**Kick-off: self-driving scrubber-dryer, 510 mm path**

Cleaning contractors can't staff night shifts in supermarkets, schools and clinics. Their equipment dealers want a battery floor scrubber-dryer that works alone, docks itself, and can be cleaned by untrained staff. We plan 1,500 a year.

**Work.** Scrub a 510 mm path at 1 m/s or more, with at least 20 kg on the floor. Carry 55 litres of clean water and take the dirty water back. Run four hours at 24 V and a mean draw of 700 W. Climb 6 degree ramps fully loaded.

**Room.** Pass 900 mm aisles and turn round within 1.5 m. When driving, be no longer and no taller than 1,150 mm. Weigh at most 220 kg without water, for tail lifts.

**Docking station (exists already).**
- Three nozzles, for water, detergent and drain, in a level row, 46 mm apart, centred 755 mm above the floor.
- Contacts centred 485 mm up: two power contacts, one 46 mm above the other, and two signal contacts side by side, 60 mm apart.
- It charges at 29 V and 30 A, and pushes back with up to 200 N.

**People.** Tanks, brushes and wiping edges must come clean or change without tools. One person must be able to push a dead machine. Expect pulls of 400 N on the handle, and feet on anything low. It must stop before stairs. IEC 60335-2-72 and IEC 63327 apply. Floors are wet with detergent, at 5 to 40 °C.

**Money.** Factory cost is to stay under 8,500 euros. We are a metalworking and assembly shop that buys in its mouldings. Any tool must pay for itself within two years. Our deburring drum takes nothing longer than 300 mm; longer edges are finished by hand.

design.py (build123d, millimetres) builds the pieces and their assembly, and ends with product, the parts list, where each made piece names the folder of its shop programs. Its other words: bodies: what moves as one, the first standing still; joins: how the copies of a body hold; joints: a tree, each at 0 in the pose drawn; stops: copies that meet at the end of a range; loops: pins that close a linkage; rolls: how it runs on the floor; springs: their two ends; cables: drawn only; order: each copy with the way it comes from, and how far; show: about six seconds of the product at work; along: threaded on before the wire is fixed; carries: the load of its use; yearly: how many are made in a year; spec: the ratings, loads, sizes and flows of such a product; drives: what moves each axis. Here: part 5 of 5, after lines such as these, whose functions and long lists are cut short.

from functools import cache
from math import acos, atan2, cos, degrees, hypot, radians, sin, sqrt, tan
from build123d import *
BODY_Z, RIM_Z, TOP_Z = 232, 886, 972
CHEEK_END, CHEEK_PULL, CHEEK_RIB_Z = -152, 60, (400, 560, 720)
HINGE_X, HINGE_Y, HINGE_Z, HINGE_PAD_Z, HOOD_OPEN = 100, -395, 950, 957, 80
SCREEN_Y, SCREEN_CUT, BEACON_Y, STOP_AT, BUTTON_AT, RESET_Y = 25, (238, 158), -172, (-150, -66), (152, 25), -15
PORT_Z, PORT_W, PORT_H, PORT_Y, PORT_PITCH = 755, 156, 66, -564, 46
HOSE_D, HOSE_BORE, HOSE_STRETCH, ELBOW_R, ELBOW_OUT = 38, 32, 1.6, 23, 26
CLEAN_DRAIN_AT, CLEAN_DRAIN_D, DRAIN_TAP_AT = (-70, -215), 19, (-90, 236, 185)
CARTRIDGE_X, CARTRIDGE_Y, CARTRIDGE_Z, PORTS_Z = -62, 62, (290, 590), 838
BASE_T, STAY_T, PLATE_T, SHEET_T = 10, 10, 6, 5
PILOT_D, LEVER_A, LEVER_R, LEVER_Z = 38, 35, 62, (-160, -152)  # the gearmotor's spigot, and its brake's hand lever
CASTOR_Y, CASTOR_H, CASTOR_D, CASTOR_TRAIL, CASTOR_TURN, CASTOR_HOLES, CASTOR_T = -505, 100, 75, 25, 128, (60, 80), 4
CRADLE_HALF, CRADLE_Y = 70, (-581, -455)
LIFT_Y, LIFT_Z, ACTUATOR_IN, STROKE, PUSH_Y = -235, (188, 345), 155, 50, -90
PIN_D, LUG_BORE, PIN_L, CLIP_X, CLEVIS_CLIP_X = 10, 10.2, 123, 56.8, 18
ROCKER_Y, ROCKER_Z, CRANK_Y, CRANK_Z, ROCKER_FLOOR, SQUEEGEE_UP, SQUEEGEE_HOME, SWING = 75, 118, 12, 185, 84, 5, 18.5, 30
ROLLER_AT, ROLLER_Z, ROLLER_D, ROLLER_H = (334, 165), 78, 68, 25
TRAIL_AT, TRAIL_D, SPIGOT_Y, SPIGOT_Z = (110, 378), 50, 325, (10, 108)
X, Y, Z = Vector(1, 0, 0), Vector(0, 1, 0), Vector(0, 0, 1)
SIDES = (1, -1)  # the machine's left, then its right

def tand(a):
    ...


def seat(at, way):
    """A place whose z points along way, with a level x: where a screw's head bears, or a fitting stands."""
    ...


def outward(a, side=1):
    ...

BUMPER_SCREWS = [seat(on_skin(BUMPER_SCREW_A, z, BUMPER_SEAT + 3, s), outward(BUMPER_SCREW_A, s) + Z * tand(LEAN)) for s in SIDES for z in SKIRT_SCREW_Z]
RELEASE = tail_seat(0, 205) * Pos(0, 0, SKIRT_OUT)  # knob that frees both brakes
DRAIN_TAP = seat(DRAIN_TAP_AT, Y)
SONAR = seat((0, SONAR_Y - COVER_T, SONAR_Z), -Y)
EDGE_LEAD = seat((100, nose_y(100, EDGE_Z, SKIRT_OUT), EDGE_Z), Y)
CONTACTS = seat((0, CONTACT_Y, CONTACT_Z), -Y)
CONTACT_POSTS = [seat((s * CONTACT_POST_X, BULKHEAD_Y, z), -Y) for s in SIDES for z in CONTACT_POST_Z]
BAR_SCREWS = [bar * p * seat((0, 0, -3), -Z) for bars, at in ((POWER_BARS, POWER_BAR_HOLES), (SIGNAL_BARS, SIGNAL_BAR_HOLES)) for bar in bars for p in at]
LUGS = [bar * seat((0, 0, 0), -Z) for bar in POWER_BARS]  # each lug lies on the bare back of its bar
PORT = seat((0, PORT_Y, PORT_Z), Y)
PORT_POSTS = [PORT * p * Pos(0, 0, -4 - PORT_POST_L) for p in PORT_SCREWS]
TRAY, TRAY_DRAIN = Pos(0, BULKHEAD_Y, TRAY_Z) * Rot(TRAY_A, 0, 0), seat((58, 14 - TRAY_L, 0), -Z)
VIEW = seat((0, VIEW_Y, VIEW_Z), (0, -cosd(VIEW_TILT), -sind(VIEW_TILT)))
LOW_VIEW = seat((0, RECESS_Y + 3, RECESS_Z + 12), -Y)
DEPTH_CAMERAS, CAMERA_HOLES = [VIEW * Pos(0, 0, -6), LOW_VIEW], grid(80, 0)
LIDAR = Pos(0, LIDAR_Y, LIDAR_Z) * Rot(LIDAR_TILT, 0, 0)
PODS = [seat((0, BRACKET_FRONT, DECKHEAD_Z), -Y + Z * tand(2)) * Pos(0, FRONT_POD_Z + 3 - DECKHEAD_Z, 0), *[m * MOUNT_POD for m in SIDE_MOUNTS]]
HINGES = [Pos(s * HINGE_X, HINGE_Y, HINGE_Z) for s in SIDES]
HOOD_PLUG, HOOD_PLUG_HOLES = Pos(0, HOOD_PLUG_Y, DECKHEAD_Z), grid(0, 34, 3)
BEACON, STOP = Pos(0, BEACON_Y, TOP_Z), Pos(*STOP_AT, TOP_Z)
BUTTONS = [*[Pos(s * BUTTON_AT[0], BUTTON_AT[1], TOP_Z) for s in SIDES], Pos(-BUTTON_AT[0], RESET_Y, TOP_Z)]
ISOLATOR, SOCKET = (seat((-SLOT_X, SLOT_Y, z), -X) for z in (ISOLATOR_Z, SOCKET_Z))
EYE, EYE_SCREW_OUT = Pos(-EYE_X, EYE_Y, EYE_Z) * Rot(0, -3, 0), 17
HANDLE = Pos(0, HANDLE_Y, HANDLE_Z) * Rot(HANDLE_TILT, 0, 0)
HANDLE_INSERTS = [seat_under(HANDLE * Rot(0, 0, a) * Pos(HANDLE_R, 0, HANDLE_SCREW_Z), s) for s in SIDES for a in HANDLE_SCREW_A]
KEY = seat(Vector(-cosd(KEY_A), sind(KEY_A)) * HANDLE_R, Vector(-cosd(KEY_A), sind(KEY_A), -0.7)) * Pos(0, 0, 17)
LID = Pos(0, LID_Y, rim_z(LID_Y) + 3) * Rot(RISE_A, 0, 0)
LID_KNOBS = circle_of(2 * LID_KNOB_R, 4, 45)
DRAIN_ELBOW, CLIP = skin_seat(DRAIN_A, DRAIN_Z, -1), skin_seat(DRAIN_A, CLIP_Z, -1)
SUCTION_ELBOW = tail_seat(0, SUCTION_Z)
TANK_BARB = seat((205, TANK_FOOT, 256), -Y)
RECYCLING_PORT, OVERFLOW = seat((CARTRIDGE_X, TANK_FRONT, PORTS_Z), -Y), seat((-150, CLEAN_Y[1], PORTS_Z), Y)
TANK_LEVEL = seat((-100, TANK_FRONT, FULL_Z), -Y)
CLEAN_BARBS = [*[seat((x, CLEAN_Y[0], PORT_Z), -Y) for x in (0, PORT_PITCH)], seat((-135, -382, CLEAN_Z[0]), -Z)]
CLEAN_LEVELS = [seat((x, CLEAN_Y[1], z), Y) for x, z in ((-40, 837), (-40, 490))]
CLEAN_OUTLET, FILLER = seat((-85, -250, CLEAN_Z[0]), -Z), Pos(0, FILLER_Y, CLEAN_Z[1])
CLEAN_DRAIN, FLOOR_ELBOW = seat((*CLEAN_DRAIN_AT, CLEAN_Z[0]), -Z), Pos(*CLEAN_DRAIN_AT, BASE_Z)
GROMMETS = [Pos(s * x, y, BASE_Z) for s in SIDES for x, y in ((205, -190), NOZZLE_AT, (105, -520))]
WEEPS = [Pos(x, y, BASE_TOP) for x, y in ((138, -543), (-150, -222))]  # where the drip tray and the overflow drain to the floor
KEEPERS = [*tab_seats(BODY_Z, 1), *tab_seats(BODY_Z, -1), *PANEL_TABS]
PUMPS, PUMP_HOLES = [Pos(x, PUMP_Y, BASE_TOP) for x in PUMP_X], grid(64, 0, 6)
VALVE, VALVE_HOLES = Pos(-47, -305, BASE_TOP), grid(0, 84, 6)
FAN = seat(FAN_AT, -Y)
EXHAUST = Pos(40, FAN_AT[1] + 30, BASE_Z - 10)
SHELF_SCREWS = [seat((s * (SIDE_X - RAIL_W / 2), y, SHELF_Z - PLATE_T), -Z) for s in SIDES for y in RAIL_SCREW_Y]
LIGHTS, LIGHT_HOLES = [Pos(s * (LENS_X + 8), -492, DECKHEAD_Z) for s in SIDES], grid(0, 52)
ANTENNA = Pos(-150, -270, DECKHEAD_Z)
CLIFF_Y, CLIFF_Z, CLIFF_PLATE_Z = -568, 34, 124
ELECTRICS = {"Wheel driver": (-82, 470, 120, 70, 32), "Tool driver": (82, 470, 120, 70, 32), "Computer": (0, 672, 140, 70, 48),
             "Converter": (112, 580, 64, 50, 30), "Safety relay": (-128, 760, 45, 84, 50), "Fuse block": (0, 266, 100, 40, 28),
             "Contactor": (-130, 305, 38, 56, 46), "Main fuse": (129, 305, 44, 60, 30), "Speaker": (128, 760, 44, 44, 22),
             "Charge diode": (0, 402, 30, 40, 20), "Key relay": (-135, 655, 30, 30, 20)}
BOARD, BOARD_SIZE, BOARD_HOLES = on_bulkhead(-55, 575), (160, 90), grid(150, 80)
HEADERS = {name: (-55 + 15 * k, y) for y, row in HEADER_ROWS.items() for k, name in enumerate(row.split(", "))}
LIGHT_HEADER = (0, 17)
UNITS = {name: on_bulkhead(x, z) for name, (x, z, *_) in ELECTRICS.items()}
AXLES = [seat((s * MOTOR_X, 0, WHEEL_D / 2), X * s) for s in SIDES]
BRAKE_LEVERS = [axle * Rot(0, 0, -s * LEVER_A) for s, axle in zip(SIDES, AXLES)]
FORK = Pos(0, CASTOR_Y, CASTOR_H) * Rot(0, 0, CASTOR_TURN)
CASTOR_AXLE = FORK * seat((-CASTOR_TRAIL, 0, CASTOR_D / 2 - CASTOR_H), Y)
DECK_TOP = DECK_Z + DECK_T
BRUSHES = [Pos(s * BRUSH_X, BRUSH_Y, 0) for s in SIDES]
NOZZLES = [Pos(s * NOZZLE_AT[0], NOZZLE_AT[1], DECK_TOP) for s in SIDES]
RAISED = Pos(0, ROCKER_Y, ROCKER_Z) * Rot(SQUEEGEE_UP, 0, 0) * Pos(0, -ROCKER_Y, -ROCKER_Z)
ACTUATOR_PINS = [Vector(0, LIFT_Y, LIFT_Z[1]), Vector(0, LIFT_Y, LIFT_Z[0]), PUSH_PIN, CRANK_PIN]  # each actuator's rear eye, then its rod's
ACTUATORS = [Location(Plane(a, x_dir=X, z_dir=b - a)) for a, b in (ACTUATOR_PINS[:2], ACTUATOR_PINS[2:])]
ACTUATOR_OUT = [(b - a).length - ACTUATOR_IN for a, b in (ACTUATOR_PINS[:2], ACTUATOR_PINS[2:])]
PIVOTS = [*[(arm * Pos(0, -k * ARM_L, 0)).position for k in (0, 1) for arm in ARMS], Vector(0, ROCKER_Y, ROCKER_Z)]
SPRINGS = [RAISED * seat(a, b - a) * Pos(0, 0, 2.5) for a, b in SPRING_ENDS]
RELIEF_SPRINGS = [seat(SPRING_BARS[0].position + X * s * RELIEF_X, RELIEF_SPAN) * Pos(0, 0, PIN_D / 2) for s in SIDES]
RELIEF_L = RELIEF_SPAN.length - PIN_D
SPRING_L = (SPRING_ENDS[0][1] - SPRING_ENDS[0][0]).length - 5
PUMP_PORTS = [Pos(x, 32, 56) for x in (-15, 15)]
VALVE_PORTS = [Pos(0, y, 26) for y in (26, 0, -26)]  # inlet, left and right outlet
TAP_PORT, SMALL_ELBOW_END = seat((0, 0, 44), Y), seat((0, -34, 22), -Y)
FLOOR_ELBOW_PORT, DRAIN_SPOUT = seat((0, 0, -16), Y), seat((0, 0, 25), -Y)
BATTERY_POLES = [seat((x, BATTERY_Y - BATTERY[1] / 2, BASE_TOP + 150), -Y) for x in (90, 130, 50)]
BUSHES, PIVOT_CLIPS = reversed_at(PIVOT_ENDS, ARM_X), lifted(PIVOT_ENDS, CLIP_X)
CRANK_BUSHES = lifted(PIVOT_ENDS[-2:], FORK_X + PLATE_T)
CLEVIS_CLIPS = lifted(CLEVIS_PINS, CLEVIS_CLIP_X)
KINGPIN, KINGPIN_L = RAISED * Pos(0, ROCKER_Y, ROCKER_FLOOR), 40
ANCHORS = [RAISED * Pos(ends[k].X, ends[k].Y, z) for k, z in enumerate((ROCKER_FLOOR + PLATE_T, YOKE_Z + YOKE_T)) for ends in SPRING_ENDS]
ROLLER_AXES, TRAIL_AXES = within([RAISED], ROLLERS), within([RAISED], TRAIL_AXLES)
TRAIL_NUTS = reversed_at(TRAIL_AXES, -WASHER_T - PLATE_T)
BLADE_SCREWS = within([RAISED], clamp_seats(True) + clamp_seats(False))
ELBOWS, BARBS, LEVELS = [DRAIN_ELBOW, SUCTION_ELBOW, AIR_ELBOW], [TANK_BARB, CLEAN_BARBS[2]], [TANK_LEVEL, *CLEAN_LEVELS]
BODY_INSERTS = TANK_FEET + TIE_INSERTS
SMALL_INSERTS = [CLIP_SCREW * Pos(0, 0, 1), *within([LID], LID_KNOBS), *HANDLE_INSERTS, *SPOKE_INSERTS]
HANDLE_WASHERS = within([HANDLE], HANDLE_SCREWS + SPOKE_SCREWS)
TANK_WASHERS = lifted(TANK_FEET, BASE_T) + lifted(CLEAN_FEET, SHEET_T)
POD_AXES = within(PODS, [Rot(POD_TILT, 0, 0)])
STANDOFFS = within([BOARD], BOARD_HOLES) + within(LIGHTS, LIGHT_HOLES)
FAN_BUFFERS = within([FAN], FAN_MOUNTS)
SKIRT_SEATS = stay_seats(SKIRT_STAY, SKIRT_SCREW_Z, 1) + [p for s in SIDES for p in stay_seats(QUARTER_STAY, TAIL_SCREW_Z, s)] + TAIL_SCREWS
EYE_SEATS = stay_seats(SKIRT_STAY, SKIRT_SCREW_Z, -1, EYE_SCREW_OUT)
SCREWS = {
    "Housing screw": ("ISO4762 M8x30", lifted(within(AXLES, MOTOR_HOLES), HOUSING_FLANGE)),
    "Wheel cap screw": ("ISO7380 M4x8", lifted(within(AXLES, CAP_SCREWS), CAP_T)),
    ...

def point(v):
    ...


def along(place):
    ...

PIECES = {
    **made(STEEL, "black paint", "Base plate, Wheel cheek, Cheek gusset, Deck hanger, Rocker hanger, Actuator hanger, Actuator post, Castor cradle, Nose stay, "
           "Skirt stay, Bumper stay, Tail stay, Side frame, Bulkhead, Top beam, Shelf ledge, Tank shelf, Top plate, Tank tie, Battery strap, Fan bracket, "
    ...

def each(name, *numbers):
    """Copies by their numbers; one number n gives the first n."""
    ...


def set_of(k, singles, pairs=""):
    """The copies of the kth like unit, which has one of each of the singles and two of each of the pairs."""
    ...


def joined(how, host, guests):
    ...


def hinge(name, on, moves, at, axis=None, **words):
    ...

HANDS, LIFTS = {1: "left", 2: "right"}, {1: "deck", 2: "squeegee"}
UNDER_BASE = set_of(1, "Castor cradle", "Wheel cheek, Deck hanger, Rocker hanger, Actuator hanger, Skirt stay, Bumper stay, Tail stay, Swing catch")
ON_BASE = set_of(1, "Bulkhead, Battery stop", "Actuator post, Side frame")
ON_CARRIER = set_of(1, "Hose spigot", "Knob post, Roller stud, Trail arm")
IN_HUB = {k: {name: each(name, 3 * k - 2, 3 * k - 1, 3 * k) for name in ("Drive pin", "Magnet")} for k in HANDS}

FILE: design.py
BODIES = {
    "frame": ["Base plate-1"],
    **{f"{hand} wheel": set_of(k, "Wheel reducer output, Wheel shaft, Wheel hub, Tyre, Wheel cap, Axle washer, Axle nut", "Wheel key, Bearing inner ring, Shaft sleeve")
       + each("Wheel cap screw", *range(6 * k - 5, 6 * k + 1)) for k, hand in HANDS.items()},
    "castor fork": ["Castor fork-1"],
    "castor wheel": ["Castor wheel-1"],
    "lower arms": [*set_of(1, "Arm tie", "Lift arm, Arm lug"), *each("Pivot bush", 1, 2, 5, 6), *set_of(2, "Clevis pin, Clevis clip")],
    "upper arms": [*set_of(2, "Arm tie", "Lift arm"), *each("Pivot bush", 3, 4, 7, 8)],
    "deck": [*set_of(1, "Deck plate, Splash skirt, Splash strap", "Deck shroud, Deck tower, Brush gearhead, Brush motor, Nozzle"), *each("Splash screw", 4),
             *each("Gearhead screw", 8), *each("Pivot pin", 3, 4), *each("Pivot clip", 5, 6, 7, 8)],
    **{f"{hand} brush": set_of(k, "Brush shaft, Brush key, Brush hub, Brush washer, Brush hub screw, Brush disc, Brush keeper, Brush bristles") + sum(IN_HUB[k].values(), []) for k, hand in HANDS.items()},
    **{f"{lift} actuator": set_of(k, "Actuator housing, Actuator motor") for k, lift in LIFTS.items()},
    **{f"{lift} rod": set_of(k, "Actuator rod") for k, lift in LIFTS.items()},
    "rocker": [*set_of(1, "Rocker, Kingpin, Kingpin nut, Swing stop", "Rocker horn, Spring anchor"), "Spring bar-2", *each("Pivot bush", 9, 10)],
    "crank": [*set_of(1, "Spring bar", "Rocker crank"), *each("Pivot bush", 11, 12), *set_of(4, "Clevis pin, Clevis clip")],
    "squeegee": [*set_of(1, "Yoke, Swing hub, Squeegee carrier, Rear wall, Front wall, Rear blade, Front blade, Rear band, Front band",
                         "Swing bush, Squeegee knob, Roller washer, Roller nut, Trail axle, Trail washer, Trail nut"), *ON_CARRIER, *each("Thumb screw", 10), *each("Spring anchor", 3, 4)],
    **{f"{hand} roller": set_of(k, "Guard roller") for k, hand in HANDS.items()},
    **{f"{hand} trail wheel": set_of(k, "Trail wheel") for k, hand in HANDS.items()},
    "hood": [*set_of(1, "Hood, Screen, Beacon base, Beacon lens, Stop button, Stop head", "Hinge leaf"), *each("Push button", 3), *each("Button nut", 5), *each("Hinge leaf screw", 4)],
}

JOINS = [
    *joined("weld", "Base plate-1", UNDER_BASE + ON_BASE + each("Cheek gusset", 2)),
    *joined("weld", "Top beam-1", each("Side frame", 2)), ["Nose stay-1", "Castor cradle-1", "weld"], ["Shelf ledge-1", "Bulkhead-1", "weld"],
    *joined("weld", "Deck plate-1", each("Deck shroud", 2) + each("Deck tower", 2)),
    *joined("weld", "Arm tie-1", each("Lift arm", 2) + each("Arm lug", 2)), *joined("weld", "Arm tie-2", each("Lift arm", 3, 4)),
    *joined("weld", "Rocker-1", set_of(1, "Kingpin nut, Swing stop", "Rocker horn")), ["Swing hub-1", "Yoke-1", "weld"],
    *joined("weld", "Spring bar-1", each("Rocker crank", 2)), *joined("weld", "Spring bar-2", each("Rocker horn", 2)),
    *joined("weld", "Squeegee carrier-1", ["Rear wall-1", "Front wall-1", *ON_CARRIER]), ["Front wall-1", "Rear wall-1", "weld"],
    *[join for k in range(1, 5) for join in joined("press", f"Lift arm-{k}", each("Pivot bush", k, k + 4))],
    *joined("press", "Rocker-1", each("Pivot bush", 9, 10)), *joined("press", "Swing hub-1", each("Swing bush", 2)),
    *[join for k in HANDS for join in (
        [*set_of(k, "Cheek gusset, Wheel cheek"), "weld"], [*set_of(k, "Tyre, Wheel hub"), "overmould"], [*set_of(k, "Lip seal, Bearing housing"), "press"],
        [*set_of(k, "Shelf rail, Side frame"), "weld"], [f"Pivot bush-{k + 10}", f"Rocker crank-{k}", "press"],
        *joined("press", f"Wheel shaft-{k}", set_of(k, "", "Wheel key")),
        *joined("press", f"Brush hub-{k}", IN_HUB[k]["Drive pin"]), *joined("glue", f"Brush hub-{k}", IN_HUB[k]["Magnet"]),
        *[[f"Brush keeper-{k}", magnet, "magnet"] for magnet in IN_HUB[k]["Magnet"]], [f"Camera pod-{k + 1}", f"Camera mount-{k}", "glue"])],
    ["Switch seal-1", "Body-1", "press"],
    *joined("weld", "Body-1", [*each("Hose elbow", 3), *set_of(1, "Hose barb, Small elbow, Filter rest, Drain spigot")]), ["Recycling filter-1", "Small elbow-1", "press"],
    *joined("press", "Clean tank-1", [*each("Switch seal", 2, 3), "Filler collar-1"]),
    *joined("press", "Filler strainer-1", ["Filler collar-1", "Filler cap-1"]),
    *joined("weld", "Clean tank-1", ["Hose barb-2", "Overflow elbow-1", "Outlet tap-1", "Drain barb-1", *each("Fill valve", 2)]),
    ["Debris basket-1", "Hose elbow-2", "snap"], ["Float cage-1", "Hose elbow-3", "snap"],
    *joined("press", "Drain hose-1", ["Hose elbow-1", "Drain spigot-1"]), *joined("press", "Air hose-1", ["Hose elbow-3", "Suction fan-1"]),
    ["Suction fan-1", "Exhaust hose-1", "press"], ["Hose clamp-4", "Exhaust hose-1", "clamp"],
    ["Hose clamp-1", "Drain hose-1", "clamp"], *joined("clamp", "Air hose-1", each("Hose clamp", 2, 3)),
    *[[*set_of(k, "Level switch, Switch seal"), "press"] for k in (1, 2, 3)],
    *joined("glue", "Top plate-1", ["Antenna-1", *each("Hood rest", 2)]),
    *joined("glue", "Front panel-1", ["Window bezel-1", "Camera window-1", "Dock receiver-1", "Port membrane-1"]),
    *[[*set_of(k, "Pod camera, Camera pod"), "glue"] for k in (1, 2, 3)], ["Camera pod-1", "Lidar bracket-1", "glue"],
    *[[f"Light lens {hand}-1", f"Visor {hand}-1", "glue"] for hand in HANDS.values()],
    ["Lid gasket-1", "Tank lid-1", "glue"], ["Screen-1", "Hood-1", "glue"], ["Safety edge-1", "Bumper-1", "glue"],
    *joined("glue", "Battery strap-1", each("Strap pad", 2)), ["Battery mat-1", "Base plate-1", "glue"],
]

# Each rod homes on its inner end switch and is stopped by its potentiometer. At DOWN a new tool stands on the floor; with the rest of the range it follows wear and dips.
STROKES, DOWN = {1: [-ACTUATOR_OUT[0], STROKE - ACTUATOR_OUT[0]], 2: [-round(ACTUATOR_OUT[1], 2), 10]}, {1: 27, 2: 5.8}
UNLOADED = {"squeegee relief": 0}  # the relief springs keep the crank on its stop unless someone stands on the tool

JOINTS = [
    *[hinge(f"{hand} wheel", "frame", f"{hand} wheel", AXLES[k - 1] * Pos(0, 0, 25), X) for k, hand in HANDS.items()],
    hinge("castor swivel", "frame", "castor fork", FORK * Pos(0, 0, -10)),
    hinge("castor wheel", "castor fork", "castor wheel", CASTOR_AXLE),
    hinge("lower arms", "frame", "lower arms", PIVOTS[0], X),
    hinge("upper arms", "frame", "upper arms", PIVOTS[1], X),
    hinge("deck level", "lower arms", "deck", PIVOTS[2], X),
    *[hinge(f"{hand} brush", "deck", f"{hand} brush", BRUSHES[k - 1] * Pos(0, 0, DECK_TOP)) for k, hand in HANDS.items()],
    hinge("rocker", "frame", "rocker", PIVOTS[4], X),
    hinge("squeegee relief", "rocker", "crank", PIVOTS[4], X, range=[0, SQUEEGEE_HOME], after={"squeegee lift": STROKES[2][0]}),
    *[hinge(f"{lift} actuator", "frame", f"{lift} actuator", ACTUATORS[k - 1], X) for k, lift in LIFTS.items()],
    *[hinge(f"{lift} lift", f"{lift} actuator", f"{lift} rod", ACTUATORS[k - 1] * Pos(0, 0, 100), type="slide", range=STROKES[k], after=UNLOADED) for k, lift in LIFTS.items()],
    hinge("squeegee swing", "rocker", "squeegee", KINGPIN * Pos(0, 0, -KINGPIN_L / 2), range=[-SWING, SWING], after={**UNLOADED, "squeegee lift": DOWN[2]}),
    *[hinge(f"{hand} roller", "squeegee", f"{hand} roller", ROLLER_AXES[k - 1] * Pos(0, 0, ROLLER_Z + ROLLER_H / 2)) for k, hand in HANDS.items()],
    *[hinge(f"{hand} trail wheel", "squeegee", f"{hand} trail wheel", TRAIL_AXES[k - 1] * Pos(0, 0, 10), X) for k, hand in HANDS.items()],
    hinge("hood", "frame", "hood", HINGES[0], X, range=[0, HOOD_OPEN], holds_by=["Hinge foot-1", "Hinge leaf-1"]),
]
LOOPS = [{"between": between, "at": point(at), "axis": point(X)} for between, at in (
    (["upper arms", "deck"], PIVOTS[3]), (["deck rod", "lower arms"], ACTUATOR_PINS[1]), (["squeegee rod", "crank"], ACTUATOR_PINS[3]))]
STOPS = [*[{"joint": "squeegee swing", "at": s * SWING, "between": ["Yoke-1", "Swing stop-1"]} for s in SIDES],
         {"joint": "squeegee relief", "at": 0, "between": ["Rocker crank-1", "Rocker-1"]},
         {"joint": "hood", "at": 0, "between": ["Hood-1", "Hood rest-1"]}, {"joint": "hood", "at": HOOD_OPEN, "between": ["Hinge leaf-1", "Hinge foot-1"]}]
DRIVES = [
    *[{"joint": f"{hand} wheel", "by": set_of(k, "Wheel reducer, Wheel reducer output"), "rated": 22, "peak": 50, "speed": 690, "brake": True} for k, hand in HANDS.items()],
    *[{"joint": f"{hand} brush", "by": set_of(k, "Brush gearhead, Brush shaft"), "rated": 6.5, "peak": 15, "speed": 1320} for k, hand in HANDS.items()],
    *[{"joint": f"{lift} lift", "by": set_of(k, "Actuator housing, Actuator rod"), "rated": 750, "peak": 900, "speed": 12, "brake": True} for k, lift in LIFTS.items()],
]


# ==== Order of assembly
def put(names, way=None, travel=120):
    step = {"put": [names] if isinstance(names, str) else names}
    return {**step, "from": point(way), "travel": travel} if way else step


def led(names, *moves):
    """Put in by several straight moves, listed from the place outward."""
    return {**put(names), "path": [point(m) for m in moves]}


def inserted(name, places, travel=40, first=1):
    """Copies that each come in along their own axis."""
    ways = {}
    for k, p in enumerate(places, first):
        ways.setdefault(tuple(along(p)), []).append(f"{name}-{k}")
    return [put(names, way, travel) for way, names in ways.items()]


def driven(name, start=0, end=None):
    size, places = SCREWS[name]
    return inserted(name, places[start:end], float(size.split("x")[1]) + 8, start + 1)


def group(name, *steps):
    return {"group": name, "steps": list(steps)}


def moulded_round(tank, inserts):
    """The inserts stand in the mould first; the powder is poured in, and melts round them."""
    return [put(inserts), {**put(tank), "in_place": "poured"}]


def wheel_steps(k):
    out, one, (inner, outer) = X * SIDES[k - 1], lambda names: set_of(k, names), (2 * k - 1, 2 * k)
    bearing = lambda n: put(set_of(n, "Bearing inner ring, Bearing outer ring"), out)
    return [led(one("Wheel reducer, Wheel reducer output, Wheel motor, Wheel brake, Brake lever, Wheel encoder"), -out * (PLATE_T + 0.5), -Z * 150),
            group(f"shaft {k}", put(one("Wheel shaft")), put(f"Wheel key-{inner}", AXLES[k - 1].x_axis.direction, 20)), put(f"@shaft {k}", out),
            put(one("Bearing housing"), out), *driven("Housing screw", 4 * k - 4, 4 * k),
            bearing(inner), put([f"Shaft sleeve-{inner}", *one("Bearing spacer")], out), bearing(outer), put(one("Circlip"), out),
            put(f"Shaft sleeve-{outer}", out), put(one("Lip seal"), out), put(f"Wheel key-{outer}", AXLES[k - 1].x_axis.direction, 20),
            group(f"wheel {k}", put(one("Wheel hub")), put(one("Tyre"), out), put(one("Wheel cap"), out), *driven("Wheel cap screw", 6 * k - 6, 6 * k)),
            put(f"@wheel {k}", out), put(one("Axle washer"), out), put(one("Axle nut"), out)]


def brush_steps(k):
    one = lambda names: set_of(k, names)
    return [put(one("Brush gearhead, Brush motor, Brush shaft"), Z), *driven("Gearhead screw", 4 * k - 4, 4 * k), put(one("Brush key"), X, 20),
            group(f"brush hub {k}", put(one("Brush hub")), put(sum(IN_HUB[k].values(), []), -Z, 30)), put(f"@brush hub {k}", -Z),
            put(one("Brush washer"), -Z), *driven("Brush hub screw", k - 1, k)]


def pod_steps(k):
    return [put(f"Pod camera-{k}", along(PODS[k - 1]), 50), *driven("Pod screw", 2 * k - 2, 2 * k), put(f"Camera pod-{k}", along(POD_AXES[k - 1]), 50)]


def clipped(name, places, first):
    return [put(f"{name}-{k}", -p.x_axis.direction, 16) for k, p in enumerate(places, first)]


def pivot_steps(k):
    return [put(f"Pivot pin-{k}", -X, PIN_L), *clipped("Pivot clip", PIVOT_CLIPS[2 * k - 2:2 * k], 2 * k - 1)]


def clevis_steps(k):
    return [put(f"Clevis pin-{k}", -X, 40), *clipped("Clevis clip", CLEVIS_CLIPS[k - 1:k], k)]


def bush_steps(*pivots):
    return [step for k in pivots for step in inserted("Pivot bush", BUSHES[2 * k - 2:2 * k], 12, 2 * k - 1)]


UP, BACK = RAISED.z_axis.direction, RAISED.y_axis.direction
ORDER = [
    put("Base plate-1"), put(UNDER_BASE, -Z), put(each("Cheek gusset", 2), -Z, 200), put("Nose stay-1", -Y), put(ON_BASE, Z), put("Top beam-1", Z), put(["Shelf ledge-1", *each("Shelf rail", 2)], Y),
    put(each("Floor grommet", len(GROMMETS)), Z, 30), put(each("Wall grommet", 4), -Y, 30), *inserted("Keeper stud", KEEPERS), *inserted("Floor outlet", WEEPS),
    put("Floor elbow-1", -Z, 60), put("Back nut-1", Z, 40),

    group("lower arms", put("Arm tie-1"), put(each("Lift arm", 2) + each("Arm lug", 2), Z), *bush_steps(1, 3)),
    group("upper arms", put("Arm tie-2"), put(each("Lift arm", 3, 4), Z), *bush_steps(2, 4)),
    group("deck", put("Deck plate-1"), put("Deck shroud-1", -Z), put("Deck shroud-2", -Z), put(each("Deck tower", 2), Z), *inserted("Nozzle", NOZZLES),
          put("Splash skirt-1", Y), put("Splash strap-1", Y), *driven("Splash screw"),
          put("@lower arms", Y, 250), *pivot_steps(3), put(set_of(1, "Actuator housing, Actuator motor, Actuator rod"), Z), *clevis_steps(2),
          put("@upper arms", Y, 250), *pivot_steps(4), *brush_steps(1), *brush_steps(2)),
    put("@deck", -Z, 330), *pivot_steps(1), *pivot_steps(2), *clevis_steps(1),

    group("yoke", put("Yoke-1"), put("Swing hub-1", UP), put("Swing bush-1", UP), put("Swing bush-2", -UP), *inserted("Spring anchor", ANCHORS[2:], first=3)),
    group("crank", put("Spring bar-1"), put("Rocker crank-1", X), put("Rocker crank-2", -X), *inserted("Pivot bush", CRANK_BUSHES, 12, 11)),
    group("rocker", put("Rocker-1"), put("Kingpin nut-1", UP), put("Swing stop-1", -UP), put(each("Rocker horn", 2), UP), put("Spring bar-2", X),
          *bush_steps(5), *inserted("Spring anchor", ANCHORS[:2]), put("@crank", UP),
          put("@yoke", -UP), put("Kingpin-1", -UP), *[led(f"Centring spring-{k}", X * 11 * s, UP * 60) for k, s in zip(HANDS, SIDES)],
          put(set_of(2, "Actuator housing, Actuator motor, Actuator rod"), -Y), *clevis_steps(4)),
    put("@rocker", -Z, 220), *pivot_steps(5), *clevis_steps(3), *[led(f"Relief spring-{k}", X * 60 * s, -Z * 200) for k, s in zip(HANDS, SIDES)],

    *wheel_steps(1), *wheel_steps(2),
    put(set_of(1, "Castor plate, Castor fork, Castor wheel"), -Z), put(each("Castor screw", 2, 3, 4), -Z),
    led("Castor screw-1", -Z * 16, X * 120),
    put("Cliff plate-1", X), put("Cliff plate-2", -X), *driven("Cliff plate screw"), put(each("Cliff sensor", 2), -Y), *driven("Cliff sensor screw"),

    led([*each("Pump", 3), "Water valve-1"], Z * 60, Y * 40, Z * 640), *driven("Pump screw"),
    group("fan", put("Suction fan-1"), *inserted("Fan buffer", FAN_BUFFERS), put("Fan bracket-1", -Y), *inserted("Fan nut", FAN_BUFFERS), put("Hose clamp-3", Y),
          put("Hose clamp-4", -X), {"put": ["Exhaust hose-1"], "in_place": "threaded"}),
    put("@fan", Z, 700), *driven("Fan bracket screw"),
    put([f"{name}-1" for name in ELECTRICS] + each("Panel post", 2), -Y, 150), *driven("Unit screw"), *driven("Post screw"),
    *inserted("Standoff", STANDOFFS[:4]), put("Controller board-1", -Y, 150), *driven("Board screw", 0, 4),

    group("clean tank", *moulded_round("Clean tank-1", each("Foot insert", 7, 8, 9, 10)), put("Overflow elbow-1", Y), *inserted("Switch seal", CLEAN_LEVELS, first=2),
          *inserted("Level switch", CLEAN_LEVELS, 70, 2), *inserted("Fill valve", CLEAN_BARBS[:2]), put(["Hose barb-2", "Drain barb-1", "Outlet tap-1"], -Z),
          put("Tank shelf-1", -Z), *inserted("Tank washer", TANK_WASHERS[4:], first=5), *driven("Clean tank screw")),
    put("@clean tank", Y, 750), *inserted("Shelf washer", SHELF_SCREWS), *driven("Shelf screw"),
    group("tray", put("Drip tray-1"), put(each("Tray grommet", 2), Y, 30)), put("@tray", -Y, 200), *inserted("Port post", PORT_POSTS),
    put("Port box-1", -Y), *driven("Port screw"),  # its three hoses are clamped and tried for leaks here, with the nose still open
    put("Battery mat-1", Y, 450), led("Battery-1", Z * 3, Y * 450),
    group("strap", put("Battery strap-1"), put(each("Strap pad", 2), -Z, 250)), led("@strap", Z * 5, Y * 400), *driven("Strap screw"),
    group("body", *moulded_round("Body-1", each("Foot insert", len(BODY_INSERTS)) + each("Small insert", len(SMALL_INSERTS))),
          *inserted("Hose elbow", ELBOWS), led("Hose clamp-2", -Z * 30, -Y * 100),
          put(["Hose barb-1", "Small elbow-1", "Filter rest-1"], -Y), *inserted("Switch seal", [TANK_LEVEL]), *inserted("Level switch", [TANK_LEVEL], 70),
          led("Recycling filter-1", Y * 20, -X * CARTRIDGE_X, Z * 720), led("Debris basket-1", -Y * 85, Z * 200), led("Float cage-1", Y * 50, -X * 150, Z * 300),
          put("Lid gasket-1", along(LID)), put("Tank lid-1", along(LID)), put(each("Lid knob", len(LID_KNOBS)), along(LID)),
          group("handle", put("Handle-1"), put("Key switch-1", along(HANDLE * KEY), 40), *driven("Key set screw")),
          put("@handle", Y, 300), *[put(f"Handle shim-{k}", p.y_axis.direction, 40) for k, p in enumerate(HANDLE_INSERTS, 1)], *inserted("Handle washer", HANDLE_WASHERS, 20),
          *driven("Short handle screw"), *driven("Long handle screw"), *driven("Spoke screw"), put("Drain spigot-1", -Z, 40)),
    put("@body", Y, 400), *inserted("Tank washer", TANK_WASHERS[:4]), *driven("Body screw"),  # the battery is charged in place; to renew it, body and ties come off
    put("Hose clip-1", along(CLIP)), *driven("Hose clip screw"),
    put("Hose clamp-1", -Z, 250), {"put": ["Drain hose-1", "Air hose-1"], "in_place": "threaded"},

    put("Top plate-1", Z), *driven("Top plate screw"), put(["Antenna-1", *each("Hood rest", 2), *each("Tank tie", 2)], Z), *driven("Tie screw"), *driven("Tie bolt"),
    put("Filler collar-1", Z), put("Filler strainer-1", Z), put("Filler cap-1", Z),
    {"put": each("Top grommet", 2), "in_place": "opened"},  # folded, and let spring open in the hole

    *[put(set_of(k, "Brush disc, Brush keeper, Brush bristles"), -Z, 60) for k in HANDS],
    group("bumper", put("Bumper-1"), put(["Safety edge-1", "Sonar-1"], -Y, 250), put("Sonar nut-1", Y, 30)), put("@bumper", -Y, 280),
    *inserted("Skirt washer", BUMPER_SCREWS), *driven("Bumper screw"), *driven("Nose screw"),
    group("tail", put("Tail skirt-1"), put(["Release barrel-1", "Release knob-1"], along(RELEASE), 40), put("Release nut-1", -RELEASE.z_axis.direction, 40),
          put("Drain tap-1", Y, 60), put("Back nut-2", -Y, 40)),
    put("Wheel skirt left-1", X), put("Wheel skirt right-1", -X), put("@tail", Y), *inserted("Skirt washer", SKIRT_SEATS, first=5), *driven("Skirt screw"),
    group("side panel", put("Side panel right-1"), put(["Isolator-1", "Charge socket-1"], -X), put(each("Socket nut", 2), X)),
    put("@side panel", -X), put("Side panel left-1", X), *driven("Upper side screw"), *driven("Middle side screw"), *driven("Lower side screw"),
    group("side sensor", put("Sensor bracket-1"), put("Upward sensor-1", along(EYE), 30), led("Sensor nut-1", -EYE.z_axis.direction * 10, X * 40)),
    put("@side sensor", -X), *inserted("Skirt washer", EYE_SEATS, first=15), *driven("Sensor bracket screw"),

    # All that is fitted so far is wired with the nose open; the leads for pods and hood are laid up to their plugs.
    group("contacts", put("Contact block-1"), put(each("Power bar", 2) + each("Signal bar", 2), -Y), *driven("Bar screw"),
          put(each("Cable lug", 2), Y), put(each("Lug washer", 2), Y), *driven("Lug screw")),
    *inserted("Contact post", CONTACT_POSTS), put("Contact plate-1", -Y), *driven("Contact plate screw"), put("@contacts", -Y), *driven("Contact tab screw"),
    put("Nose cover left-1", outward(CHEEK_PULL), 200), put("Nose cover right-1", outward(CHEEK_PULL, -1), 200), *driven("Cover screw"),
    *[group(f"pod {k}", put(f"Camera mount-{k - 1}"), *pod_steps(k)) for k in (2, 3)],
    put("@pod 2", X), put("@pod 3", -X), *driven("Mount screw"),
    group("lidar", put("Lidar bracket-1"), put(set_of(1, "Lidar base, Lidar window, Lidar cap"), along(LIDAR)), *driven("Lidar screw"), *pod_steps(1)),
    put("@lidar", Z), *driven("Lidar bracket screw"),
    *inserted("Standoff", STANDOFFS[4:], first=5), put(each("Light board", 2), Z), *driven("Board screw", 4),
    *[step for hand in HANDS.values() for step in (group(f"{hand} visor", put(f"Visor {hand}-1"), put(f"Light lens {hand}-1", -Z)), put(f"@{hand} visor", Z, 200))],
    *driven("Visor screw"), put(["Hood socket-1", "Hood plug-1"], Z), *driven("Hood socket screw"),
    group("hood", put("Hood-1"), put(each("Push button", 3), Z), put(["Beacon base-1", "Beacon lens-1"], Z), put(["Stop button-1", "Stop head-1"], Z),
          put(each("Button nut", 5), -Z), *[put(set_of(k, "Hinge foot, Hinge leaf"), -Z) for k in HANDS], *driven("Hinge leaf screw")),
    put("@hood", Z, 200), led(each("Hinge foot screw", 4), Z * 55, Y * 322, Z * 90), put("Screen-1", Z),

    # The front panel closes the bay last. Its three leads have plugs, and loops that let it stand 250 off.
    group("depth camera", put("Camera bracket-1"), put("Depth camera-1", along(VIEW)), *driven("Camera screw", 0, 2)),
    group("front panel", put("Front panel-1"), put("Window bezel-1", along(VIEW)), put("Camera window-1", along(VIEW)), put("Dock receiver-1", -Y),
          put("@depth camera", Y), *driven("Camera bracket screw"), put("Depth camera-2", Y), *driven("Camera screw", 2),
          put("Port membrane-1", Y), put(each("Tie mount", 2), Y), *driven("Recess screw")),
    put("@front panel", -Y, 150), *driven("Panel screw"), *driven("Contact block screw"),

    group("squeegee", put("Squeegee carrier-1"), put("Rear wall-1", -UP), put("Front wall-1", -UP), put(ON_CARRIER, UP),
          put(["Rear blade-1", "Front blade-1"], -UP), put(["Rear band-1", "Front band-1"], -UP), *inserted("Thumb screw", BLADE_SCREWS, 15),
          put(each("Guard roller", 2), UP), put(each("Roller washer", 2), UP), put(each("Roller nut", 2), UP),
          *inserted("Trail washer", TRAIL_AXES), *inserted("Trail wheel", TRAIL_AXES), *inserted("Trail axle", TRAIL_AXES), *inserted("Trail nut", TRAIL_NUTS)),
    led("@squeegee", -UP * 15, BACK * 300), put(each("Squeegee knob", 2), UP, 30),
]


# ==== Cables and hoses
def lead(unit, at, way):
    """Where a cable leaves a unit, and which way."""
    return unit * seat(at, way)


def upper(name, x=0, z=14, edge=1):
    return lead(UNITS[name], (x, edge * (ELECTRICS[name][3] / 2 + 6), z), Y * edge)


def lower(name, x=0, z=14):
    return upper(name, x, z, -1)


def beside(name, side, y, z):
    return lead(UNITS[name], (side * (ELECTRICS[name][2] / 2 + 6), y, z), X * side)


def header(name):
    return lead(BOARD, (*HEADERS[name], 9.6), Z)


def nipple(unit, port, length=16):
    return unit * port * Pos(0, 0, length)


def bar_screw(k):
    return nipple(CONTACTS, BAR_SCREWS[k], 4)


def lug_end(k):
    return lead(CONTACTS * LUGS[k], (10, 0, 16), Z)


def socket_pole(z):
    return lead(SOCKET, (sqrt(12 ** 2 - z ** 2), z, -21), X)


def hood_socket(x, z):
    return lead(HOOD_PLUG, (x, -11, z), -Y)


def hood_plug(x):
    return lead(HOOD_PLUG, (x, 0, 30), Z)


def corners_of(start, run, end):
    """A run gives each corner by the coordinates that change; a body's name hands the cable over to that body."""
    corners, at, body = [("frame", start.position)], dict(zip("xyz", start.position)), "frame"
    for word in run.split():
        if word[-1].isdigit():
            at.update({change[0]: float(change[1:]) for change in word.split(",")})
            corners.append((body, Vector(*at.values())))
        else:
            body = word.replace("_", " ")
    for k, place in ((1, start), (-1, end)) if len(corners) > 1 else ():
        way = place.z_axis.direction
        corners[k] = (corners[k][0], place.position + way * way.dot(corners[k][1] - place.position))
    return [*corners, (body, end.position)]


def cable(d, start, run, end, finish="black rubber"):
    """Straight runs, joined by bends of a little over three diameters."""
    corners = corners_of(start, run, end)
    through = [["frame", point(start), along(start)]]
    for (last, before), (body, corner), (_, after) in zip(corners, corners[1:], corners[2:]):
        come, go = (corner - before).normalized(), (after - corner).normalized()
        reach = 3.1 * d * tand(come.get_angle(go) / 2)
        entry = last if body == "hood" else body  # the bend on the hinge line straightens as the hood opens
        through += [[entry, point(corner - come * reach), point(come)], [body, point(corner + go * reach), point(go)]]
    return {"d": d, "finish": finish, "through": [*through, [corners[-1][0], point(end), point(-end.z_axis.direction)]]}


RED, HOSE = "red rubber", "#d8dde0 plastic"
# Rails
#   Battery: LiFePO4 24 V, 100 A fuse, isolator, 16 mm2.
#   Drive rail: 24 V 80 A behind the contactor; fuses of 40 A (each driver, 2 x 6 mm2) and 25 A (fan, 2 x 2.5 mm2).
#   Keyed rail: 24 V from the contactor's input stud through the key relay, 10 mm2; fuses of 7.5 A (converter) and 7.5 A (controller board,
#     safety relay). With the key off the computer shuts down, the relay opens 30 s later, the contactor drops, and nothing draws current.
#   12 V 8 A from the converter: computer, and through it lidar, screen and the 5 V of the USB cameras.
#   5 V and 3.3 V on the controller board: gate buffer, processor, CAN, docking receiver.
#   Charging: 29 V 30 A from the long bars or the socket, 6 mm2 a pole, through the charge diode and a 40 A fuse to the battery's side of the
#     isolator, so that a switched-off machine charges. The diode keeps the bare bars and the open socket dead.
# Drivers and inputs, each with the cable of its name below
#   Wheel driver: both wheel motors (12.5 A, 30 A peak), their brakes (0.5 A, shut without power), release monitors and encoders.
#     The red knob on the tail pulls both brakes off by a Bowden cable, so that a dead machine can be pushed; no wheel is driven meanwhile.
#   Tool driver: both brush motors (8.5 A, 20 A peak), both actuators (3 A) and their potentiometers. The fan (17 A) has its own driver.
#   Controller board: fused MOSFET outputs with 5 V on their gates for three pumps (1 A, 5 A stalled) and the valve; outputs for the fan's
#     speed, beacon and lights; inputs for level switches, cliff and side sensors, sonar, docking receiver, signal bars, buttons and the
#     states of key and safety relay; CAN to computer, drivers, battery and safety relay.
#   Safety relay, two channels: the stop button (2 NC) takes the torque off both drivers, which shuts the brakes, and also opens the contactor
#     and cuts the pumps. The reset button starts them again only if the contactor's mirror contact has shown it open. The safety edge gives
#     a safe stop, after which the wheels may only creep backwards. A plug in the charging socket bridges its pilots, and the torque stays off.
#     Eight outputs: two for each driver's torque, two for the safe stop, reverse only, contactor coil; the volt-free contact frees the pumps.
#   The upper depth camera finds steps some 800 ahead of the nose; the cliff sensors serve at creeping speed.
# The water lines sit on barbs under ear clamps, the suction hose has a cuff at each end, and all runs are tied to the frame;
CABLES = [
    cable(HOSE_D, lead(SUCTION_ELBOW, (0, -ELBOW_OUT - 24, ELBOW_OUT), -Y), "y261,z720 x180,y290,z470 squeegee x0,y316,z215", lead(RAISED, (0, SPIGOT_Y, SPIGOT_Z[1]), Z), "#2a2a2c plastic"),  # suction hose, whose bow gives the squeegee its whole travel
    cable(13, lead(PORT, (0, 0, 38), Z), "", lead(CLEAN_BARBS[0], (0, 0, 34), Z), HOSE),  # detergent from the station
    cable(13, lead(PORT, (-PORT_PITCH, 0, 38), Z), "", lead(CLEAN_BARBS[1], (0, 0, 34), Z), HOSE),  # water from the station
    cable(12, nipple(CLEAN_OUTLET, TAP_PORT, 35), "y-382", nipple(PUMPS[1], PUMP_PORTS[0]), HOSE),  # clean tank to solution pump
    cable(12, nipple(PUMPS[1], PUMP_PORTS[1]), "z345 x-47,y-301", nipple(VALVE, VALVE_PORTS[0]), HOSE),  # solution pump to valve
    cable(12, nipple(PUMPS[0], PUMP_PORTS[1]), "", lead(CLEAN_BARBS[2], (0, 0, 20), Z), HOSE),  # recycling pump to clean tank
    cable(12, RECYCLING_PORT * SMALL_ELBOW_END, "z470 x-190 z345 y-205 x-85 y-285 x-165 y-382", nipple(PUMPS[0], PUMP_PORTS[0]), HOSE),  # filter to recycling pump
    cable(12, nipple(TRAY, TRAY_DRAIN, 18), "z660 x115,y-545,z490 x138,y-543,z310", lead(WEEPS[0], (0, 0, 20), Z), HOSE),  # drain of the drip tray
    cable(12, OVERFLOW * SMALL_ELBOW_END, "z600 x-225,y-95,z420 x-200,y-200,z380 x-150,y-222,z290", lead(WEEPS[1], (0, 0, 20), Z), HOSE),  # overflow of the clean tank
    cable(CLEAN_DRAIN_D, lead(CLEAN_DRAIN, (0, 0, 30), Z), "", lead(FLOOR_ELBOW, (0, 0, 40), Z), HOSE),  # clean tank's drain, down to the floor elbow
    cable(CLEAN_DRAIN_D, nipple(FLOOR_ELBOW, FLOOR_ELBOW_PORT, 40), "y90 x-90,y170,z185", lead(DRAIN_TAP, (0, 0, -36), -Z), HOSE),  # and on to the tap in the tail
    cable(12, upper("Fuse block", -43), "", lower("Wheel driver", 39)),  # wheel driver supply
    cable(12, upper("Fuse block", 43), "", lower("Tool driver", -39)),  # tool driver supply
    cable(8, lower("Wheel driver", 22), "z345 x-195 z275 y-195 z210 y-110 x-50 y0 x73", lead(AXLES[0], (0, 52, -115), Y)),  # left wheel motor
    cable(8, lower("Tool driver", -2), "z345 y-410 x15 y-300 deck x128", lead(BRUSHES[0], (0, 0, DECK_TOP + 144), Z)),  # left brush motor
    cable(2, header("signal bars") * Pos(-1, 0, 0), "y-555 x-30,z485", bar_screw(4)),  # right signal bar
    cable(2, header("signal bars") * Pos(1, 0, 0), "y-555 x30,z485", bar_screw(5)),  # left signal bar
    cable(10, nipple(VALVE, VALVE_PORTS[2]), "z310 x-115 y-405 x-205 deck y-333", lead(NOZZLES[1], (0, 0, 20), Z), HOSE),  # valve to right brush
    cable(10, nipple(VALVE, VALVE_PORTS[1]), "z320 y-394 x80 y-263 x207 z250 deck y-333", lead(NOZZLES[0], (0, 0, 20), Z), HOSE),  # valve to left brush
    cable(12, nipple(PUMPS[2], PUMP_PORTS[1]), "z429 x172 y-468 z740 y-486,z835 x-46 z755", lead(PORT, (PORT_PITCH, 0, 38), Z), HOSE),  # drain pump to the station
    cable(12, lead(TANK_BARB, (0, 0, 20), Z), "y-205 x-5 z365 y-382", nipple(PUMPS[2], PUMP_PORTS[0]), HOSE),  # recovery tank to drain pump
    cable(8, lead(BATTERY_POLES[0], (0, 0, 12), Z), "y-315 x17 z440 y-390 z350 y-489", upper("Fuse block", 17)),  # battery minus
    cable(8, upper("Fuse block", 30), "z355 x-30 y-415 z290 x80 z350", lead(FAN, (-44, 0, 45), -X)),  # fan supply
    cable(6, upper("Fuse block", -15), "z340 y-397 x-188 y-189 z293", socket_pole(-7)),  # charging socket, minus
    cable(6, lead(UNITS["Charge diode"], (-8, 13, 20), Z), "y-525 x-63 z345 y-415 x-192 y-185 z307", socket_pole(7), RED),  # charging socket, plus
    cable(3, lower("Safety relay", -14, 14), "z698 x-180 z370 y-315 x-205 y-187 z300", socket_pole(0)),  # charging socket, pilots
    cable(8, lead(BATTERY_POLES[1], (0, 0, 12), Z), "y-300 z320 x195 z430 y-489 x135", upper("Main fuse", 5), RED),  # battery plus
    cable(8, upper("Main fuse", -5), "z385 y-550 x-70 y-480 x-202 z325 y-325 z435 y-140 z376", lead(ISOLATOR, (12, 0, -34), X), RED),  # fuse to isolator
    cable(8, lead(ISOLATOR, (12, 0, -21), X), "y-195 z285 x-120 y-355 x-185 y-489", lead(UNITS["Contactor"], (-19, -20, 14), -X), RED),  # isolator to contactor
    cable(8, lower("Contactor", 10), "z233 x-54,z252", lead(UNITS["Fuse block"], (-50, -14, 14), -X), RED),  # drive rail
    cable(6, lead(UNITS["Contactor"], (19, 14, 14), X), "x-87 y-530 x-125 z531 y-489", lower("Key relay", -7), RED),  # isolated plus to the key relay
    cable(6, lower("Key relay", 7), "z605 y-540 z580 x-80,y-531,z368 z338 x-48 y-489", upper("Fuse block", -30), RED),  # keyed rail
    cable(8, lower("Wheel driver", -18), "z340 y-560 z272 y-510 z198 x-150 y-455 x-77 y-380 y-200,z180 y0", lead(AXLES[1], (0, 52, -115), Y)),  # right wheel motor
    cable(8, lower("Tool driver", -52), "z350 y-405 z435 y-300 deck x-128", lead(BRUSHES[1], (0, 0, DECK_TOP + 144), Z)),  # right brush motor
    cable(6, upper("Main fuse", -14), "z368 y-533 x0", lead(UNITS["Charge diode"], (0, -12, 20), Z), RED),  # charge diode to its fuse
    cable(6, lead(UNITS["Charge diode"], (8, 13, 20), Z), "y-530 x10,z508", lug_end(1), RED),  # charging bar, plus
    cable(6, lead(UNITS["Fuse block"], (-50, 13, 20), -X), "x-70 y-545 x-110 z462 x10", lug_end(0)),  # charging bar, minus
    cable(5, upper("Fuse block", 5), "z330 y-530 x90 z395 x130 z515 y-489", lower("Converter", 18)),  # converter supply
    cable(5, upper("Fuse block", -4), "z330 y-530 x-110 z540", header("supply")),  # board supply
    cable(5, upper("Converter", -12), "z650 y-530 x60 z610 y-489", lower("Computer", 60)),  # computer supply
    cable(5, lower("Tool driver", 18), "z240 x170 y-395 x65 y-235 x105 deck_actuator z316", lead(ACTUATORS[0], (60, 0, 29), X)),  # deck actuator
    cable(5, lower("Tool driver", 33), "z375 y-565 z240 y-515 z185 x75 y-245 x115 squeegee_actuator y-61", lead(ACTUATORS[1], (60, 0, 29), X)),  # squeegee actuator
    cable(4, lower("Wheel driver", 54), "z340 y-520 x95 z215 y-330 x65 y-105 z100 x15", lead(AXLES[0], (-29, 0, -173), -X)),  # left encoder
    cable(4, lower("Wheel driver", -33), "z395 y-525 z215 y-350 x-35 y-165 x-60 y-110 z100 x-15", lead(AXLES[1], (29, 0, -173), X)),  # right encoder
    cable(4, lower("Wheel driver", 2), "z390 y-520 z285 x-110 z215 x-75 y-355 x-25 y-55 z155 x35 z100", lead(AXLES[0], (-38, 0, -153), -X)),  # left brake
    cable(4, lower("Wheel driver", -48), "z350 y-530 z270 x-100 z205 y-360 x-65 y-280 y-240,z187 y-105 z100 x-35", lead(AXLES[1], (38, 0, -153), X)),  # right brake
    cable(5, lead(RELEASE, (0, 0, -30), -Z), "y200 x-65 z151 y36", lead(BRAKE_LEVERS[1], (0, LEVER_R, LEVER_Z[1]), Z)),  # Bowden cable of the brake release: its sheath bears on the right lever
    cable(2, lead(BRAKE_LEVERS[1], (0, LEVER_R, LEVER_Z[0]), -Z), "", lead(BRAKE_LEVERS[0], (0, LEVER_R, LEVER_Z[0]), -Z), "stainless steel"),  # and its wire pulls the left one
    cable(3, lead(UNITS["Fuse block"], (-50, 0, 22), -X), "x-90,y-495,z253 y-550 x-130 z690 y-510", lower("Safety relay", 0, 35)),  # safety relay supply
    cable(4, lower("Safety relay", -5), "z690 y-520 x-165 z245 x-130 y-489", lower("Contactor", -8)),  # contactor coil and mirror contact
    cable(4, lower("Safety relay", 5), "z685 y-545 z240 x100 y-515 z210 y-575 z68", EDGE_LEAD),  # safety edge
    cable(4, upper("Safety relay"), "z825 x-153 y-517 x-115 z890 y-438 x-22,z893", hood_socket(-22, 13)),  # stop button, to the hood socket
    cable(4, hood_plug(-22), "hood z955 y-230 x-45,y-190 y-105,z940 x-150", lead(STOP, (0, -11, -32), -Y)),  # stop button
    cable(4, lower("Safety relay", -5, 25), "z695 x-105 y-530 z525 y-489 x-134", upper("Wheel driver", -52)),  # safe stop, reverse only and torque off, wheel driver
    cable(3, lower("Safety relay", 5, 25), "z702 x-103 y-547 z547 x-72 y-529 x107", upper("Tool driver", 25)),  # torque off, tool driver
    cable(3, lower("Safety relay", 7, 44), "z690 y-550 z595 x10 y-515 z575", header("safety")),  # safety state, pump cut-off and CAN
    cable(3, upper("Safety relay", 0, 30), "z838 x-107 y-525 z895 x-55,y-447 y-425 x-22", hood_socket(-22, 5)),  # reset button, to the hood socket
    cable(3, hood_plug(-15), "hood z955 y-230 x-38,y-190 y-112,z933 x-174 y-15,z950", lead(BUTTONS[2], (-11, 0, -22), -X)),  # reset button
    cable(6, beside("Computer", 1, 9, 32), "x110 z815 x0 y-511,z859", lead(LIDAR, (0, 0, -10), -Z)),  # lidar
    cable(6, beside("Computer", 1, -9, 32), "x122 y-545 z820 x110,y-530,z850 z890 y-465 z930 x60 z885 y-400 hood z960", seat((60, SCREEN_Y - SCREEN_CUT[1] / 2 + 0.5, TOP_Z - 12), -Y)),  # screen
    cable(4, beside("Computer", 1, 0, 24), "x146 y-538 z587 x110 z848 x64 y-589", lead(DEPTH_CAMERAS[0], (44, 0, -5), X)),  # upper depth camera, with its loop
    cable(4, lower("Computer", 45), "z535 x85 y-515 z284 y-540 x110 z410 y-495 x75 y-533,z347", lead(DEPTH_CAMERAS[1], (44, 0, -5), X)),  # lower depth camera, with its loop
    cable(3, beside("Computer", -1, 9, 34), "x-120 y-550 z871 x0", lead(PODS[0], (0, 0, -3), -Z)),  # front pod
    cable(3, beside("Computer", 1, -9, 14), "x175 z870 y-110 z825 y-70 x241 x238,y-98,z845", lead(PODS[1], (0, 0, -3), -Z)),  # left pod

    cable(3, beside("Computer", -1, 0, 24), "x-170 y-475 x-190 z870 y-110 z825 y-70 x-241 x-238,y-98,z845", lead(PODS[2], (0, 0, -3), -Z)),  # right pod
    cable(3, beside("Computer", -1, -9, 34), "x-88 y-490 x-108 y-532 z887 x-128 y-470 x-150", lead(ANTENNA, (0, -25, 5), -Y)),  # antenna
    cable(3, beside("Computer", 1, 9, 14), "x120", lower("Speaker", -8)),  # speaker
    cable(4, header("computer"), "y-520 z580 y-489 x30", lower("Computer", 30)),  # CAN to the computer
    cable(4, header("drivers"), "y-520 z500 x-50 z530 y-489", upper("Wheel driver", 32)),  # CAN to the wheel driver
    cable(4, upper("Wheel driver", 52), "z530 y-525 x40 y-489", upper("Tool driver", -42)),  # CAN to the tool driver
    cable(4, header("battery"), "y-505 z510 x185 z440 y-310 x50 z382", lead(BATTERY_POLES[2], (0, 0, 12), Z)),  # CAN to the battery
    cable(4, header("recycling pump"), "y-510 z510 x-180 z300 y-440 x-150", lead(PUMPS[0], (0, -26, 52), Z)),  # recycling pump
    cable(4, header("solution pump"), "y-515 z440 x-110 z335 x-70 y-440", lead(PUMPS[1], (0, -26, 52), Z)),  # solution pump
    cable(4, header("drain pump"), "y-510 x-15 z340 x65 y-440 x10", lead(PUMPS[2], (0, -26, 52), Z)),  # drain pump
    cable(4, header("valve"), "y-505 z570 x-170 z295 y-395 x-25 y-315", lead(VALVE, (22, 0, 29), Z)),  # valve
    cable(3, header("fan"), "y-500 z510 x175 z420 y-430 x155", lead(FAN, (0, 44, 60), Y)),  # fan speed
    cable(3, header("left cliff"), "y-525 x105 z55 y-595 x55 z75", seat((CRADLE_HALF - 15, CLIFF_Y - 12, CLIFF_Z + 41), -Y)),  # left cliff sensor
    cable(3, header("right cliff"), "y-565 z245 y-530 z215 y-575 z75 x-75 y-595 x-55", seat((15 - CRADLE_HALF, CLIFF_Y - 12, CLIFF_Z + 41), -Y)),  # right cliff sensor
    cable(3, header("side sensor"), "y-520 z515 x-155 z275 y-480 x-185 y-195 x-205 z210 y-92 x-281", lead(EYE, (0, -4, -12), -Z)),  # side sensor
    cable(3, header("sonar"), "y-520 x105 z180 x80 y-585 x0 y-555 z150", lead(SONAR, (0, 0, -24), -Z)),  # sonar
    cable(3, header("dock"), "y-513 x-22 z315 y-533 x-135 z355 y-505 x-120 z368", lead(LOW_VIEW, (0, 21, 3), -Z)),  # dock receiver, with its loop
    cable(2, upper("Key relay", -7), "z693 x-155 y-518 z855 x-120 z890 x-135 y-310 x-110 y-75 x-153,y-45,z905 x-200,y126,z927 x-218,y134,z925 x-218,y141,z901", lead(HANDLE * KEY, (0, 0, -12), -Z)),  # key switch
    cable(2, header("key"), "y-505 z690 x-128 y-489", upper("Key relay", 7)),  # key state, and the key relay's minus
    cable(3, header("recovery full"), "y-495 z600 x-180 z870 y-110 z770 x-100", lead(LEVELS[0], (0, 0, 8), Z)),  # recovery tank full
    cable(3, header("clean full"), "y-510 x-40 z600 x-170 z870 y-110 z815 x-40 y-90 z837", lead(LEVELS[1], (0, 0, 8), Z)),  # clean tank full
    cable(3, header("clean empty"), "y-500 z545 x-40 z510 x-175 z440 y-115 x-40 z460 y-95 z490", lead(LEVELS[2], (0, 0, 8), Z)),  # clean tank empty
    cable(3, header("left light"), "y-520 z630 x115 z900 x91 y-475", lead(LIGHTS[0], (*LIGHT_HEADER, 9.6), Z)),  # left light
    cable(3, header("right light"), "y-555 x-115 z810 y-530 z885 x-91 z905 y-475", lead(LIGHTS[1], (*LIGHT_HEADER, 9.6), Z)),  # right light
    cable(3, header("beacon"), "y-548 x-87 z710 x-107 z815 y-528 z905 y-447 x-14,z893", hood_socket(-14, 13)),  # beacon, to the hood socket
    cable(3, hood_plug(0), "hood z957", lead(BEACON, (0, -11, -15), -Y)),  # beacon
    cable(3, header("left button"), "y-523 z630 x83 z687 x120,z884 z896 y-435 x18,z885", hood_socket(18, 5)),  # left button, to the hood socket
    cable(3, hood_plug(18), "hood z955 y-230 x35,y-190 y-105,z950 x152", lead(BUTTONS[0], (0, -11, -22), -Y)),  # left button
    cable(3, header("right button"), "y-538 z665 x-112 z830 y-519 z895 x-72,y-460 y-445,z893 x-14", hood_socket(-14, 5)),  # right button, to the hood socket
    cable(3, hood_plug(-8), "hood z955 y-230 x-30,y-190 y-95 x-128,z950 y0 x-152", lead(BUTTONS[1], (0, -11, -22), -Y)),  # right button
]

product = {
    "name": "Autonomous floor scrubber-dryer",
    "yearly": 1500,
    "pieces": PIECES,
    "bodies": BODIES,
    "joins": JOINS,
    "joints": JOINTS,
    "loops": LOOPS,
    "stops": STOPS,
    "drives": DRIVES,
    "springs": [{"copy": f"{name}-{k}", "from": [start, point(p)], "to": [end, point(p * Pos(0, 0, length))]}
                for name, places, length, start, end in (("Centring spring", SPRINGS, SPRING_L, "rocker", "squeegee"), ("Relief spring", RELIEF_SPRINGS, RELIEF_L, "crank", "rocker"))
                for k, p in enumerate(places, 1)],
    "rolls": {"along": [0, -1, 0], "wheels": [["left wheel", "Tyre-1"], ["right wheel", "Tyre-2"]]},
    "cables": CABLES,
    "order": ORDER,
    "show": [
        {"move": {**UNLOADED, "deck lift": DOWN[1], "squeegee lift": DOWN[2], "castor swivel": 270 - CASTOR_TURN}, "seconds": 2.2},
        {"move": {"roll": 600, "castor wheel": 920, "left brush": 1800, "right brush": -1800, "squeegee swing": 16}, "seconds": 1.5, "steady": True},
        {"move": {"roll": 1200, "castor wheel": 1840, "left brush": 3600, "right brush": -3600, "squeegee swing": -16}, "seconds": 1.5, "steady": True},
        {"move": {**UNLOADED, "deck lift": 0, "squeegee lift": 0, "squeegee swing": 0, "hood": 70}, "seconds": 2.2},
        {"move": {**UNLOADED, "hood": 0, "squeegee lift": STROKES[2][0]}, "seconds": 1.4},
    ],
    "carries": [{"on": ["Clean tank-1"], "newtons": 540}],
    # Mean draw: brushes 300 W, fan at two thirds of its power 260 W, travel 65 W, the rest 75 W; 1490 W with every motor at its rating
    "spec": {"size": [1030, 740, 1045], "grams": 190000, "volts": 24, "watts": 700, "run_hours": 4,
             "flows": [{"of": "air", "in": point(SUCTION_ELBOW * Pos(0, -ELBOW_OUT - 20, ELBOW_OUT)), "out": point(EXHAUST * Pos(0, 0, 4)), "bore": 12},
                       {"of": "water", "in": point(CLEAN_BARBS[1] * Pos(0, 0, 17)), "out": point(CLEAN_OUTLET * TAP_PORT * Pos(0, 0, 32)), "bore": 6}]},
}
